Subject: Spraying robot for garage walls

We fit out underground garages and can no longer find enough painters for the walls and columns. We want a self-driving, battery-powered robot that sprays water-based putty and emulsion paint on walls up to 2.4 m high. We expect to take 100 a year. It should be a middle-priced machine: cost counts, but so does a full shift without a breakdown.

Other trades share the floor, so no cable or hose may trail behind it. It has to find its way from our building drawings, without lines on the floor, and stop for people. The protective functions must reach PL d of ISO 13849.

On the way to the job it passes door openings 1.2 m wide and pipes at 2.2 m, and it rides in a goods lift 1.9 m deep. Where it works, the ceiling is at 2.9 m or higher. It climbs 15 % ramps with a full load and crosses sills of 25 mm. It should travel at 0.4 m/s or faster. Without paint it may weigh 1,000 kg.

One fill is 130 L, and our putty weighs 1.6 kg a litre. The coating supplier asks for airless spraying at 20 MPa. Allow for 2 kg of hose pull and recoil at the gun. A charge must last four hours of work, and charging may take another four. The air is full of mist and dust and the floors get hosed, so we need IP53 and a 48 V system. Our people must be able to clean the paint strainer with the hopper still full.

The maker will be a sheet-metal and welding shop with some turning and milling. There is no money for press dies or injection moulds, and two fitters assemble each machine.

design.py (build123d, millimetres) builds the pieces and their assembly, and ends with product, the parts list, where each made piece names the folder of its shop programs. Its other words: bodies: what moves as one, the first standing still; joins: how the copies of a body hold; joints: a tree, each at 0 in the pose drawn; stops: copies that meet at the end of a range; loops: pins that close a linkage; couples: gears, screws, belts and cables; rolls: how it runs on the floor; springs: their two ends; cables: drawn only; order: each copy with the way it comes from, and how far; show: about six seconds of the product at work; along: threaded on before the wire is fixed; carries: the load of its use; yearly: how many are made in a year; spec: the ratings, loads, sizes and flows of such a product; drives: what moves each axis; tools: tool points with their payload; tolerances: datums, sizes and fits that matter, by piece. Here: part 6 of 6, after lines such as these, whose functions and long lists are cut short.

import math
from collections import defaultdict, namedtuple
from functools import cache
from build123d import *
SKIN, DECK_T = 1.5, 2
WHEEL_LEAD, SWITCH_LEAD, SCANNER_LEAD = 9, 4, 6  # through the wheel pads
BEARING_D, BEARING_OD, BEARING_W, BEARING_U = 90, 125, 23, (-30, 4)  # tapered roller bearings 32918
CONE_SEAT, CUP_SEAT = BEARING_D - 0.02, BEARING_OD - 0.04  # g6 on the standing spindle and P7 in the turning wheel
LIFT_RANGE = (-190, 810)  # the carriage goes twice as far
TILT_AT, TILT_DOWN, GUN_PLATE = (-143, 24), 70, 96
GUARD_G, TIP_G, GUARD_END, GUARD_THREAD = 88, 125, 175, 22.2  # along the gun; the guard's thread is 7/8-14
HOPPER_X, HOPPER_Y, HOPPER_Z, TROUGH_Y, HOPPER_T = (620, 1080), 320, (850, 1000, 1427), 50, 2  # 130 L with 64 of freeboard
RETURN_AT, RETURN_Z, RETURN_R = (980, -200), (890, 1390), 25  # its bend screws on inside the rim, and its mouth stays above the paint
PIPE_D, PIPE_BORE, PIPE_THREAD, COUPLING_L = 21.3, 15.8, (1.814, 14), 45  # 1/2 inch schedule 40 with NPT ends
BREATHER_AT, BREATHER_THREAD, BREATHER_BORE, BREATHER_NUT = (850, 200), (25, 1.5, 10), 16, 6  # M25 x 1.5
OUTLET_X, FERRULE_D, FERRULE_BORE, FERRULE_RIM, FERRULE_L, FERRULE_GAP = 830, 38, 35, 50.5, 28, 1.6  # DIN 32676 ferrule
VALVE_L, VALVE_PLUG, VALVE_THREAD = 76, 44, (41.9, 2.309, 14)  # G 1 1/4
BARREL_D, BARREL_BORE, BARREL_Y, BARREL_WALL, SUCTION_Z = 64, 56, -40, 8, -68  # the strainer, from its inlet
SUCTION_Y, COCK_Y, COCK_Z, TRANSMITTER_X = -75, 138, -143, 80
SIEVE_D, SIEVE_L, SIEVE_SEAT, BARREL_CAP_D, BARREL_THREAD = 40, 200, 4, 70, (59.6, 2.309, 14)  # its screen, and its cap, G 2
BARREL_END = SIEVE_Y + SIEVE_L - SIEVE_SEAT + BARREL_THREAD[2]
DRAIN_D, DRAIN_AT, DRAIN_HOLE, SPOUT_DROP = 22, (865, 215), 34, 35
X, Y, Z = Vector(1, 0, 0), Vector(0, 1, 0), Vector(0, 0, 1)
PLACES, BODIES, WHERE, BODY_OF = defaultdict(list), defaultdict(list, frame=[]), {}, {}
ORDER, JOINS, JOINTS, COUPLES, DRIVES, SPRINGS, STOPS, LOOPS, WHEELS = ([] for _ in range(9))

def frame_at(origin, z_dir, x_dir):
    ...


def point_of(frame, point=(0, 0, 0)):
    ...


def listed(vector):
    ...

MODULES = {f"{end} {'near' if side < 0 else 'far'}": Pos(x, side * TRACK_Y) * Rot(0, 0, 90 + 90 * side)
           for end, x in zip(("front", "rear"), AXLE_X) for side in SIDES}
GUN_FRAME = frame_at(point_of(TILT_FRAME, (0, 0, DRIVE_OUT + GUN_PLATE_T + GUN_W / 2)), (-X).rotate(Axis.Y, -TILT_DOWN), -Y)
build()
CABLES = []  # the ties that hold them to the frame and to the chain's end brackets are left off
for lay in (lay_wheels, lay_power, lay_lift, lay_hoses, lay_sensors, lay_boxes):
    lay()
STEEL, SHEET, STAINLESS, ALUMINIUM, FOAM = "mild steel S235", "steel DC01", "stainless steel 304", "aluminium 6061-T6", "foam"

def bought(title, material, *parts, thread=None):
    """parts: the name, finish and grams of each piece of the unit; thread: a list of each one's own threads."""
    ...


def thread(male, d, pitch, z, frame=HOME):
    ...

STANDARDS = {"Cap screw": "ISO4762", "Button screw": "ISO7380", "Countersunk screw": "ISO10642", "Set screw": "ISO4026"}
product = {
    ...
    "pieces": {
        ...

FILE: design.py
        **bought("main filter 25 MPa with pressure sensor, prime valve, relief valve and normally open 24 V 12 W dump valve", STAINLESS,
                 ("Filter manifold", "stainless steel", 4100)),
        **bought("weld-on ferrule DIN 32676, 38 x 28", STAINLESS, ("Outlet ferrule", "stainless steel", 0)),
        **bought("plug valve DN25 with detented lever, 50.5 ferrule to G 1 1/4", STAINLESS, ("Outlet valve", "stainless steel", 0),
                 ("Valve lever", "stainless steel", 0), thread=[[thread(True, *VALVE_THREAD[:2], (-VALVE_L, -VALVE_L - VALVE_THREAD[2]))], []]),
        **bought("angle strainer with G 1 1/4 union, drain valve and level transmitter", STAINLESS, ("Suction strainer", "stainless steel", 0),
                 thread=[[thread(False, *VALVE_THREAD[:2], (0, -VALVE_THREAD[2] - 2)),
                          thread(False, *BARREL_THREAD[:2], (0, -BARREL_THREAD[2] - 2), frame_at((0, BARREL_END, SUCTION_Z), Y, X))]]),
        **bought("strainer screen 40 x 200, 30 mesh", STAINLESS, ("Strainer screen", "stainless steel", 0)),
        **bought("winged screw cap G 2 with seal", STAINLESS, ("Strainer cap", "stainless steel", 0),
                 thread=[[thread(True, *BARREL_THREAD[:2], (0, -BARREL_THREAD[2]))]]),
        **bought("flanged drain spout for a 22 hose", "PP", ("Drain spout", "black plastic", 0)),
        **bought("bolted ferrule clamp half 50.5", STAINLESS, ("Ferrule clamp", "stainless steel", 0)),
        **bought("gasket for a 50.5 ferrule, 2 thick", "rubber EPDM", ("Ferrule gasket", "black rubber", 0)),
        **bought(f"pipe nipple 1/2 NPT x {RETURN_Z[1] - RETURN_Z[0]}, schedule 40", STAINLESS, ("Return pipe", "stainless steel", 0),
                 thread=[[thread(True, PIPE_D, PIPE_THREAD[0], (z, z + PIPE_THREAD[1])) for z in (0, RETURN_Z[1] - RETURN_Z[0] - PIPE_THREAD[1])]]),
        **bought("swaged hose coupling 1/2 NPT with swivel nut, 25 MPa", STAINLESS, ("Return coupling", "stainless steel", 0),
                 thread=[[thread(False, PIPE_D, PIPE_THREAD[0], (PIPE_THREAD[1], 0))]]),
        **bought("return bend 180 degrees, 1/2 NPT", STAINLESS, ("Return elbow", "stainless steel", 0),
                 thread=[[thread(False, PIPE_D, PIPE_THREAD[0], (0, -PIPE_THREAD[1]))]]),
        **bought("tank breather M25 x 1.5 with splash guard, washable filter and lock nut", "PA6", ("Breather", "white plastic", 0),
                 ("Breather nut", "white plastic", 0), thread=[[thread(True, *BREATHER_THREAD[:2], (0, -BREATHER_THREAD[2]))],
                                                               [thread(False, *BREATHER_THREAD[:2], (-SKIN, -SKIN - BREATHER_NUT))]]),
        **bought("lithium iron phosphate battery 48 V 200 Ah with protection, thermistors and a switched charge port", "steel",
                 ("Battery", "#3b3f46 paint", 90000)),
        **bought("roller track 40 x 40, 622 long, with tapped end blocks, 40 kg a roller", "steel", ("Roller track", "zinc steel", 2600)),
        **bought("servo drive 48 V 20 A (60 A peak), separate 24 V 3 W logic supply, CAN, brake and encoder outputs, safe torque off", ALUMINIUM,
                 ("Servo drive", "#2d3036 plastic", 380)),
        **bought("brushless pump drive 48 V 60 A, separate 24 V 3 W logic supply, CAN", ALUMINIUM, ("Pump drive", "aluminium", 1300)),
        **bought("fanless navigation computer 24 V 35 W", ALUMINIUM, ("Navigation computer", "#4a4e55 paint", 1300)),
        **bought("motion controller 24 V 8 W, two CAN lines", "ABS", ("Motion controller", "#5d6570 plastic", 450)),
        **bought("safety relay 24 V, PL d, four two-channel inputs, four safe outputs 6 A", "ABS", ("Safety relay", "#e3c21c plastic", 400)),
        **bought("safe speed monitor 24 V 3 W, PL d, two encoder inputs, safe outputs that select the scanners' fields", "ABS",
                 ("Speed monitor", "#e3c21c plastic", 300)),
        **bought("fuse block 32 V 15 A with 9 branch fuses of 2 A and 3 A and a return bar", "PA6", ("Control fuses", "#3a3d42 plastic", 110)),
        **bought("radio receiver 24 V 3 W with outside aerial", "ABS", ("Radio", "#5d6570 plastic", 120)),
        **bought("DC converter 48 V to 24 V 300 W", ALUMINIUM, ("DC converter", "aluminium", 480)),
        **bought("contactor 48 V 200 A, 24 V coil", "ABS", ("Contactor", "black plastic", 430)),
        **bought("fuse 150 A 80 V in its holder", "ABS", ("Main fuse", "#b5322a plastic", 110)),
        **bought("fuse 80 A 80 V in its holder", "ABS", ("Charge fuse", "#b5322a plastic", 110)),
        **bought("feed-through fuse block 150 A 80 V with branch fuses of 10 A and 3 A", "PA6", ("Standby fuses", "#3a3d42 plastic", 220)),
        **bought("fuse block 80 V with branch fuses of 125 A and 80 A and a return bar", "PA6", ("Bus fuses", "#3a3d42 plastic", 420)),
        **bought("fuse block 80 V with 12 branch fuses of 25 A and a return bar", "PA6", ("Drive fuses", "#3a3d42 plastic", 380)),
        **bought("precharge resistor 47 ohm 50 W with relay", ALUMINIUM, ("Precharge resistor", "#c9a648 paint", 70)),
        **bought("rail of 12 two-tier keyed plug-in terminals, 24 A", "PA6", ("Terminal rail", "#8f9499 plastic", 0)),
        **bought("keyed plug-in terminal block, 12 ways, 10 A", "PA6", ("Head terminal", "#3f8f4f plastic", 0)),
        **bought("extruded heat sink 240 x 300 x 40, 0.45 K/W", ALUMINIUM, ("Heat sink", "black paint", 0)),
        **bought("split cable entry frame IP65, 36 ways to 13 mm", "PA6", ("Entry seal", "black plastic", 0)),
        **bought("safety laser scanner 275 degrees, type 3, PL d, two OSSD outputs, switched fields with reference contour, 24 V 4 W", "ABS",
                 ("Scanner", "#d7d8dc plastic", 400)),
        **bought("stereo navigation camera 24 V 4 W", "ABS", ("Camera", "#121214 plastic", 140)),
        **bought("laser range sensor 24 V 1 W", "ABS", ("Range sensor", "#24262a plastic", 70)),
        **bought("signal beacon with sounder 24 V 3 W", "PC", ("Beacon", "#3a2c36 plastic", 0), ("Beacon lens", "white plastic", 60),
                 ("Beacon sounder", "#5c5a5e plastic", 70)),
        **bought("whip aerial 433 MHz", "ABS", ("Aerial", "#4a4a4a plastic", 0)),
        **bought("touch screen 7 inch 24 V 8 W", "ABS", ("Touch screen", "#222428 plastic", 800)),
        **bought("emergency stop button 22 mm, two channels", "ABS", ("Stop button", "#d0201c plastic", 0), ("Stop contacts", "#e3c21c plastic", 0),
                 thread=[[thread(True, 22, 1, (0, -14))], [thread(False, 22, 1, (-SKIN, -SKIN - 14))]]),
        **bought("battery isolator switch 48 V 200 A", "ABS", ("Isolator", "#c52a22 plastic", 0)),
        **bought("charging socket 58 V 60 A with cap", "ABS", ("Charge socket", "#24262a plastic", 0)),
        **bought("filter fan 120 mm 24 V 5 W", "ABS", ("Fan", "black plastic", 0)),
        **bought("outlet filter 120 mm", "ABS", ("Outlet filter", "black plastic", 0)),
        **bought("inductive home switch M12 x 1, 24 V", "brass", ("Proximity switch", "chrome", 25)),
        **bought("inductive limit switch M12 x 1, 24 V, senses any metal at 4 mm", "brass", ("Limit switch", "chrome", 35)),
        **bought("butt hinge 45 x 45, tapped from behind", "zinc", ("Hinge fixed leaf", "#46323f paint", 0), ("Hinge moving leaf", "#46323f paint", 0)),
        **bought("cabinet latch with detented handle and cam", "zinc", ("Latch housing", "#35142a paint", 0), ("Latch handle", "#35142a paint", 0),
                 ("Latch cam", "zinc steel", 0)),
        **bought("gas strut 300 N with friction lock, 242 long, stroke 90", "steel", ("Strut tube", "black paint", 130), ("Strut rod", "chrome", 0)),
        **bought("shoulder screw 8 x 12, M6", "steel", ("Strut pin", "blackened steel", 0)),
        **bought("pull handle, 56 centres", "PA6", ("Lid handle", "white plastic", 0)),
        **bought("slit sealing grommet 60, one way", "rubber EPDM", ("Grommet", "black rubber", 0)),
        **bought("slit sealing grommet 60, four ways", "rubber EPDM", ("Lift grommet", "black rubber", 0)),
        **bought("slit sealing grommet 60, three ways", "rubber EPDM", ("Chain grommet", "black rubber", 0)),
        **bought(f"slit sealing grommet 30 for 10 mm plate and a {WHEEL_LEAD} mm lead", "rubber EPDM", ("Pad grommet", "black rubber", 0)),
        **bought(f"slit sealing grommet 30 for 10 mm plate and a {SWITCH_LEAD} mm lead", "rubber EPDM", ("Switch grommet", "black rubber", 0)),
        **bought(f"slit sealing grommet 30 for 10 mm plate and a {SCANNER_LEAD} mm lead", "rubber EPDM", ("Scanner grommet", "black rubber", 0)),
        **bought("blind grommet 30 for 10 mm plate", "rubber EPDM", ("Blind grommet", "black rubber", 0)),
        **bought(f"sealing grommet 34 for 3 mm plate and a {DRAIN_D} mm hose", "rubber EPDM", ("Floor grommet", "black rubber", 0)),
        **bought("self-adhesive door seal profile 11 x 11.5, cut to length", "rubber EPDM", ("Hinge seal", "black rubber", 0)),
        **bought("self-adhesive door seal profiles, cut to length and bonded into a frame", "rubber EPDM", ("Corner seal", "black rubber", 0)),
        **bought("polyurethane seam sealant", "rubber", ("Floor seam", "#8a8d8b rubber", 0)),
        **bought("washer 6.6 x 22 x 2", "steel", ("Brace washer", "zinc steel", 0)),
        **bought("lip grommet 12 for an 8 mm cable", "rubber EPDM", ("Cap grommet", "black rubber", 0)),
        **bought("P-clip 12 for conduit", "steel", ("Conduit clip", "zinc steel", 0)),
        **bought("countersunk blind rivet nut M6", "steel", ("Rivet nut M6", "zinc steel", 0)),
        **bought("countersunk blind rivet nut M8", "steel", ("Rivet nut M8", "zinc steel", 0)),
        **bought("buffer 20 x 10, M6 stud", "steel", ("Buffer", "black paint", 12)),
        **bought("vibration mount 30 x 30, M8", "steel", ("Pump mount", "black paint", 55)),
        **bought("vibration mount 25 x 15, M6", "steel", ("Box mount", "black paint", 24)),
        **bought("hexagon spacer M6 x 90", "steel", ("Box post", "zinc steel", 0)),
        **bought("hexagon spacer M6 x 60", "steel", ("Guard post", "zinc steel", 0)),
        **bought("hexagon spacer M3 x 8", "steel", ("Board post", "zinc steel", 0)),
        "Cable gland": {"bought": "GLAND M12", "finish": "black plastic"},
        **{name: {"bought": f"{standard} {name.split(',')[0].rpartition(' ')[2]}", "finish": "zinc steel"}
           for name in PLACES for kind, standard in STANDARDS.items() if name.startswith(kind)},
    },
    "bodies": dict(BODIES),
    "joins": JOINS,
    "joints": JOINTS,
    "stops": STOPS,
    "loops": LOOPS,
    "couples": COUPLES,
    "springs": SPRINGS,
    "drives": DRIVES,
    "tools": [{"on": "Spray tip-1", "at": listed(point_of(GUN_FRAME, (0, 0, TIP_G + 6))), "payload_kg": 2}],
    "rolls": {"along": [-1, 0, 0], "wheels": WHEELS},
    # 48 V, 150 A: battery > main fuse, on the battery's keeper > isolator > standby fuses > two contactors in series > bus fuses.
    #   The precharge resistor and its relay lie across the contactors, behind a 3 A fuse. Bus fuses: 80 A > pump drive (60 A) > three
    #   single 16 mm2 phases; 125 A > drive fuses, 25 A each > eleven servo drives: four wheels, four steering axes, lift, swivel, tilt.
    #   One hybrid cable to each servo carries its phases, its encoder and its brake, which the drive's own output lifts.
    # 58 V, 60 A: charging socket > charge fuse, 80 A > the battery's charge port, which is dead until a charger answers.
    # 24 V, 12 A: standby fuse, 10 A > DC converter > 2.5 mm2 > control fuses > terminals. No branch has more than its 0.5 mm2 cores bear:
    #   3 A computer; 2 A each for motion controller and radio, for safety relay, speed monitor and scanners, for the contactors' coils,
    #   for screen and fan, for cameras and sensors, and for the control box's IO board, which switches the beacon.
    #   Home and limit switches go to their axis' drive; pressure and level to the controller.
    # 24 V, 3 A: the ninth control fuse, 3 A > terminals > the drives' CAN leads > the logic of all twelve drives, with their encoders and
    #   switches. It stays on while the contactors are open, so the speed monitor can read the wheels and the bus precharges without load.
    # 24 V, 2 A: the eighth control fuse, 2 A > the safety relay's 6 A contact > the dump valve, and the head's IO board with the gun's solenoid.
    # 3.3 V, 0.5 A: each IO board's own converter.
    # Stop: three buttons, both scanners' OSSD pairs and the speed monitor > safety relay > contactor coils, precharge relay, safe torque off
    #   and the switched 24 V. The brakes then fall in, the gun springs shut whatever its board does, and the dump valve lets the hose's
    #   pressure back into the hopper.
    # Fields: the encoders of the front near and the rear far wheel > their drives' outputs > speed monitor > the scanners' field inputs,
    #   in the scanners' leads. The travel field reaches 600 beyond cabinet and head on all four sides. The motion controller may ask for a
    #   work field (wall ahead, at either side, corner or column), which the monitor selects only while both wheels run under 0.3 m/s.
    #   It keeps 600 on the open sides and ends 100 short of the wall, with the tip 300 from it; the wall is its reference contour, so it
    #   trips if no wall stands there. The stage stays above the scan plane.
    # Static: gun > conductive paint hose > filter and pump > earth lead > frame > treads.
    "cables": CABLES,
    "order": ORDER,
    "show": [
        {"move": {"roll": 300, "tilt": TILT_DOWN, "lift": LIFT_RANGE[0]}, "seconds": 1.2},
        {"move": {"lift": 750, "tilt": TILT_DOWN + 25}, "seconds": 1.8},
        {"move": {"swivel": 75, **{f"{name} steering": 90 for name in MODULES}}, "seconds": 0.9},
        {"move": {"lift": -100, "tilt": TILT_DOWN - 25}, "seconds": 1.6},
        {"move": {"lift": 0, "swivel": 0, "tilt": 0, **{f"{name} steering": 0 for name in MODULES}}, "seconds": 0.9},
    ],
    "tolerances": {
        "Spindle": {"features": [{"at": [CONE_SEAT / 2, 0, 0], "size": "js6", "ra": 0.8}]},
        "Wheel core": {"features": [{"at": [CUP_SEAT / 2, 0, u + BEARING_W / 2], "size": "JS7", "ra": 1.6} for u in BEARING_U]},
        "together": [["Stage upright", "Motor plate"], ["Stage upright", "Idler plate"]],
    },
    "carries": [{"on": ["Hopper trough-1"], "newtons": 2040}],  # 130 L of putty
    "spec": {"grams": 900000, "size": [None, 1050, None], "volts": 48, "watts": 1900, "run_hours": 4, "ip": 53,
             "flows": [{"of": "water-based paint", "bar": 0.1, "in": [OUTLET_X, 0, HOPPER_Z[0] - 3],
                        "out": listed(point_of(WHERE["Suction strainer-1"], (0, SUCTION_Y + 3, SUCTION_Z))),
                        "open": {"outlet valve": 0}, "shut": {"outlet valve": 90}, "bore": 20}]},
}
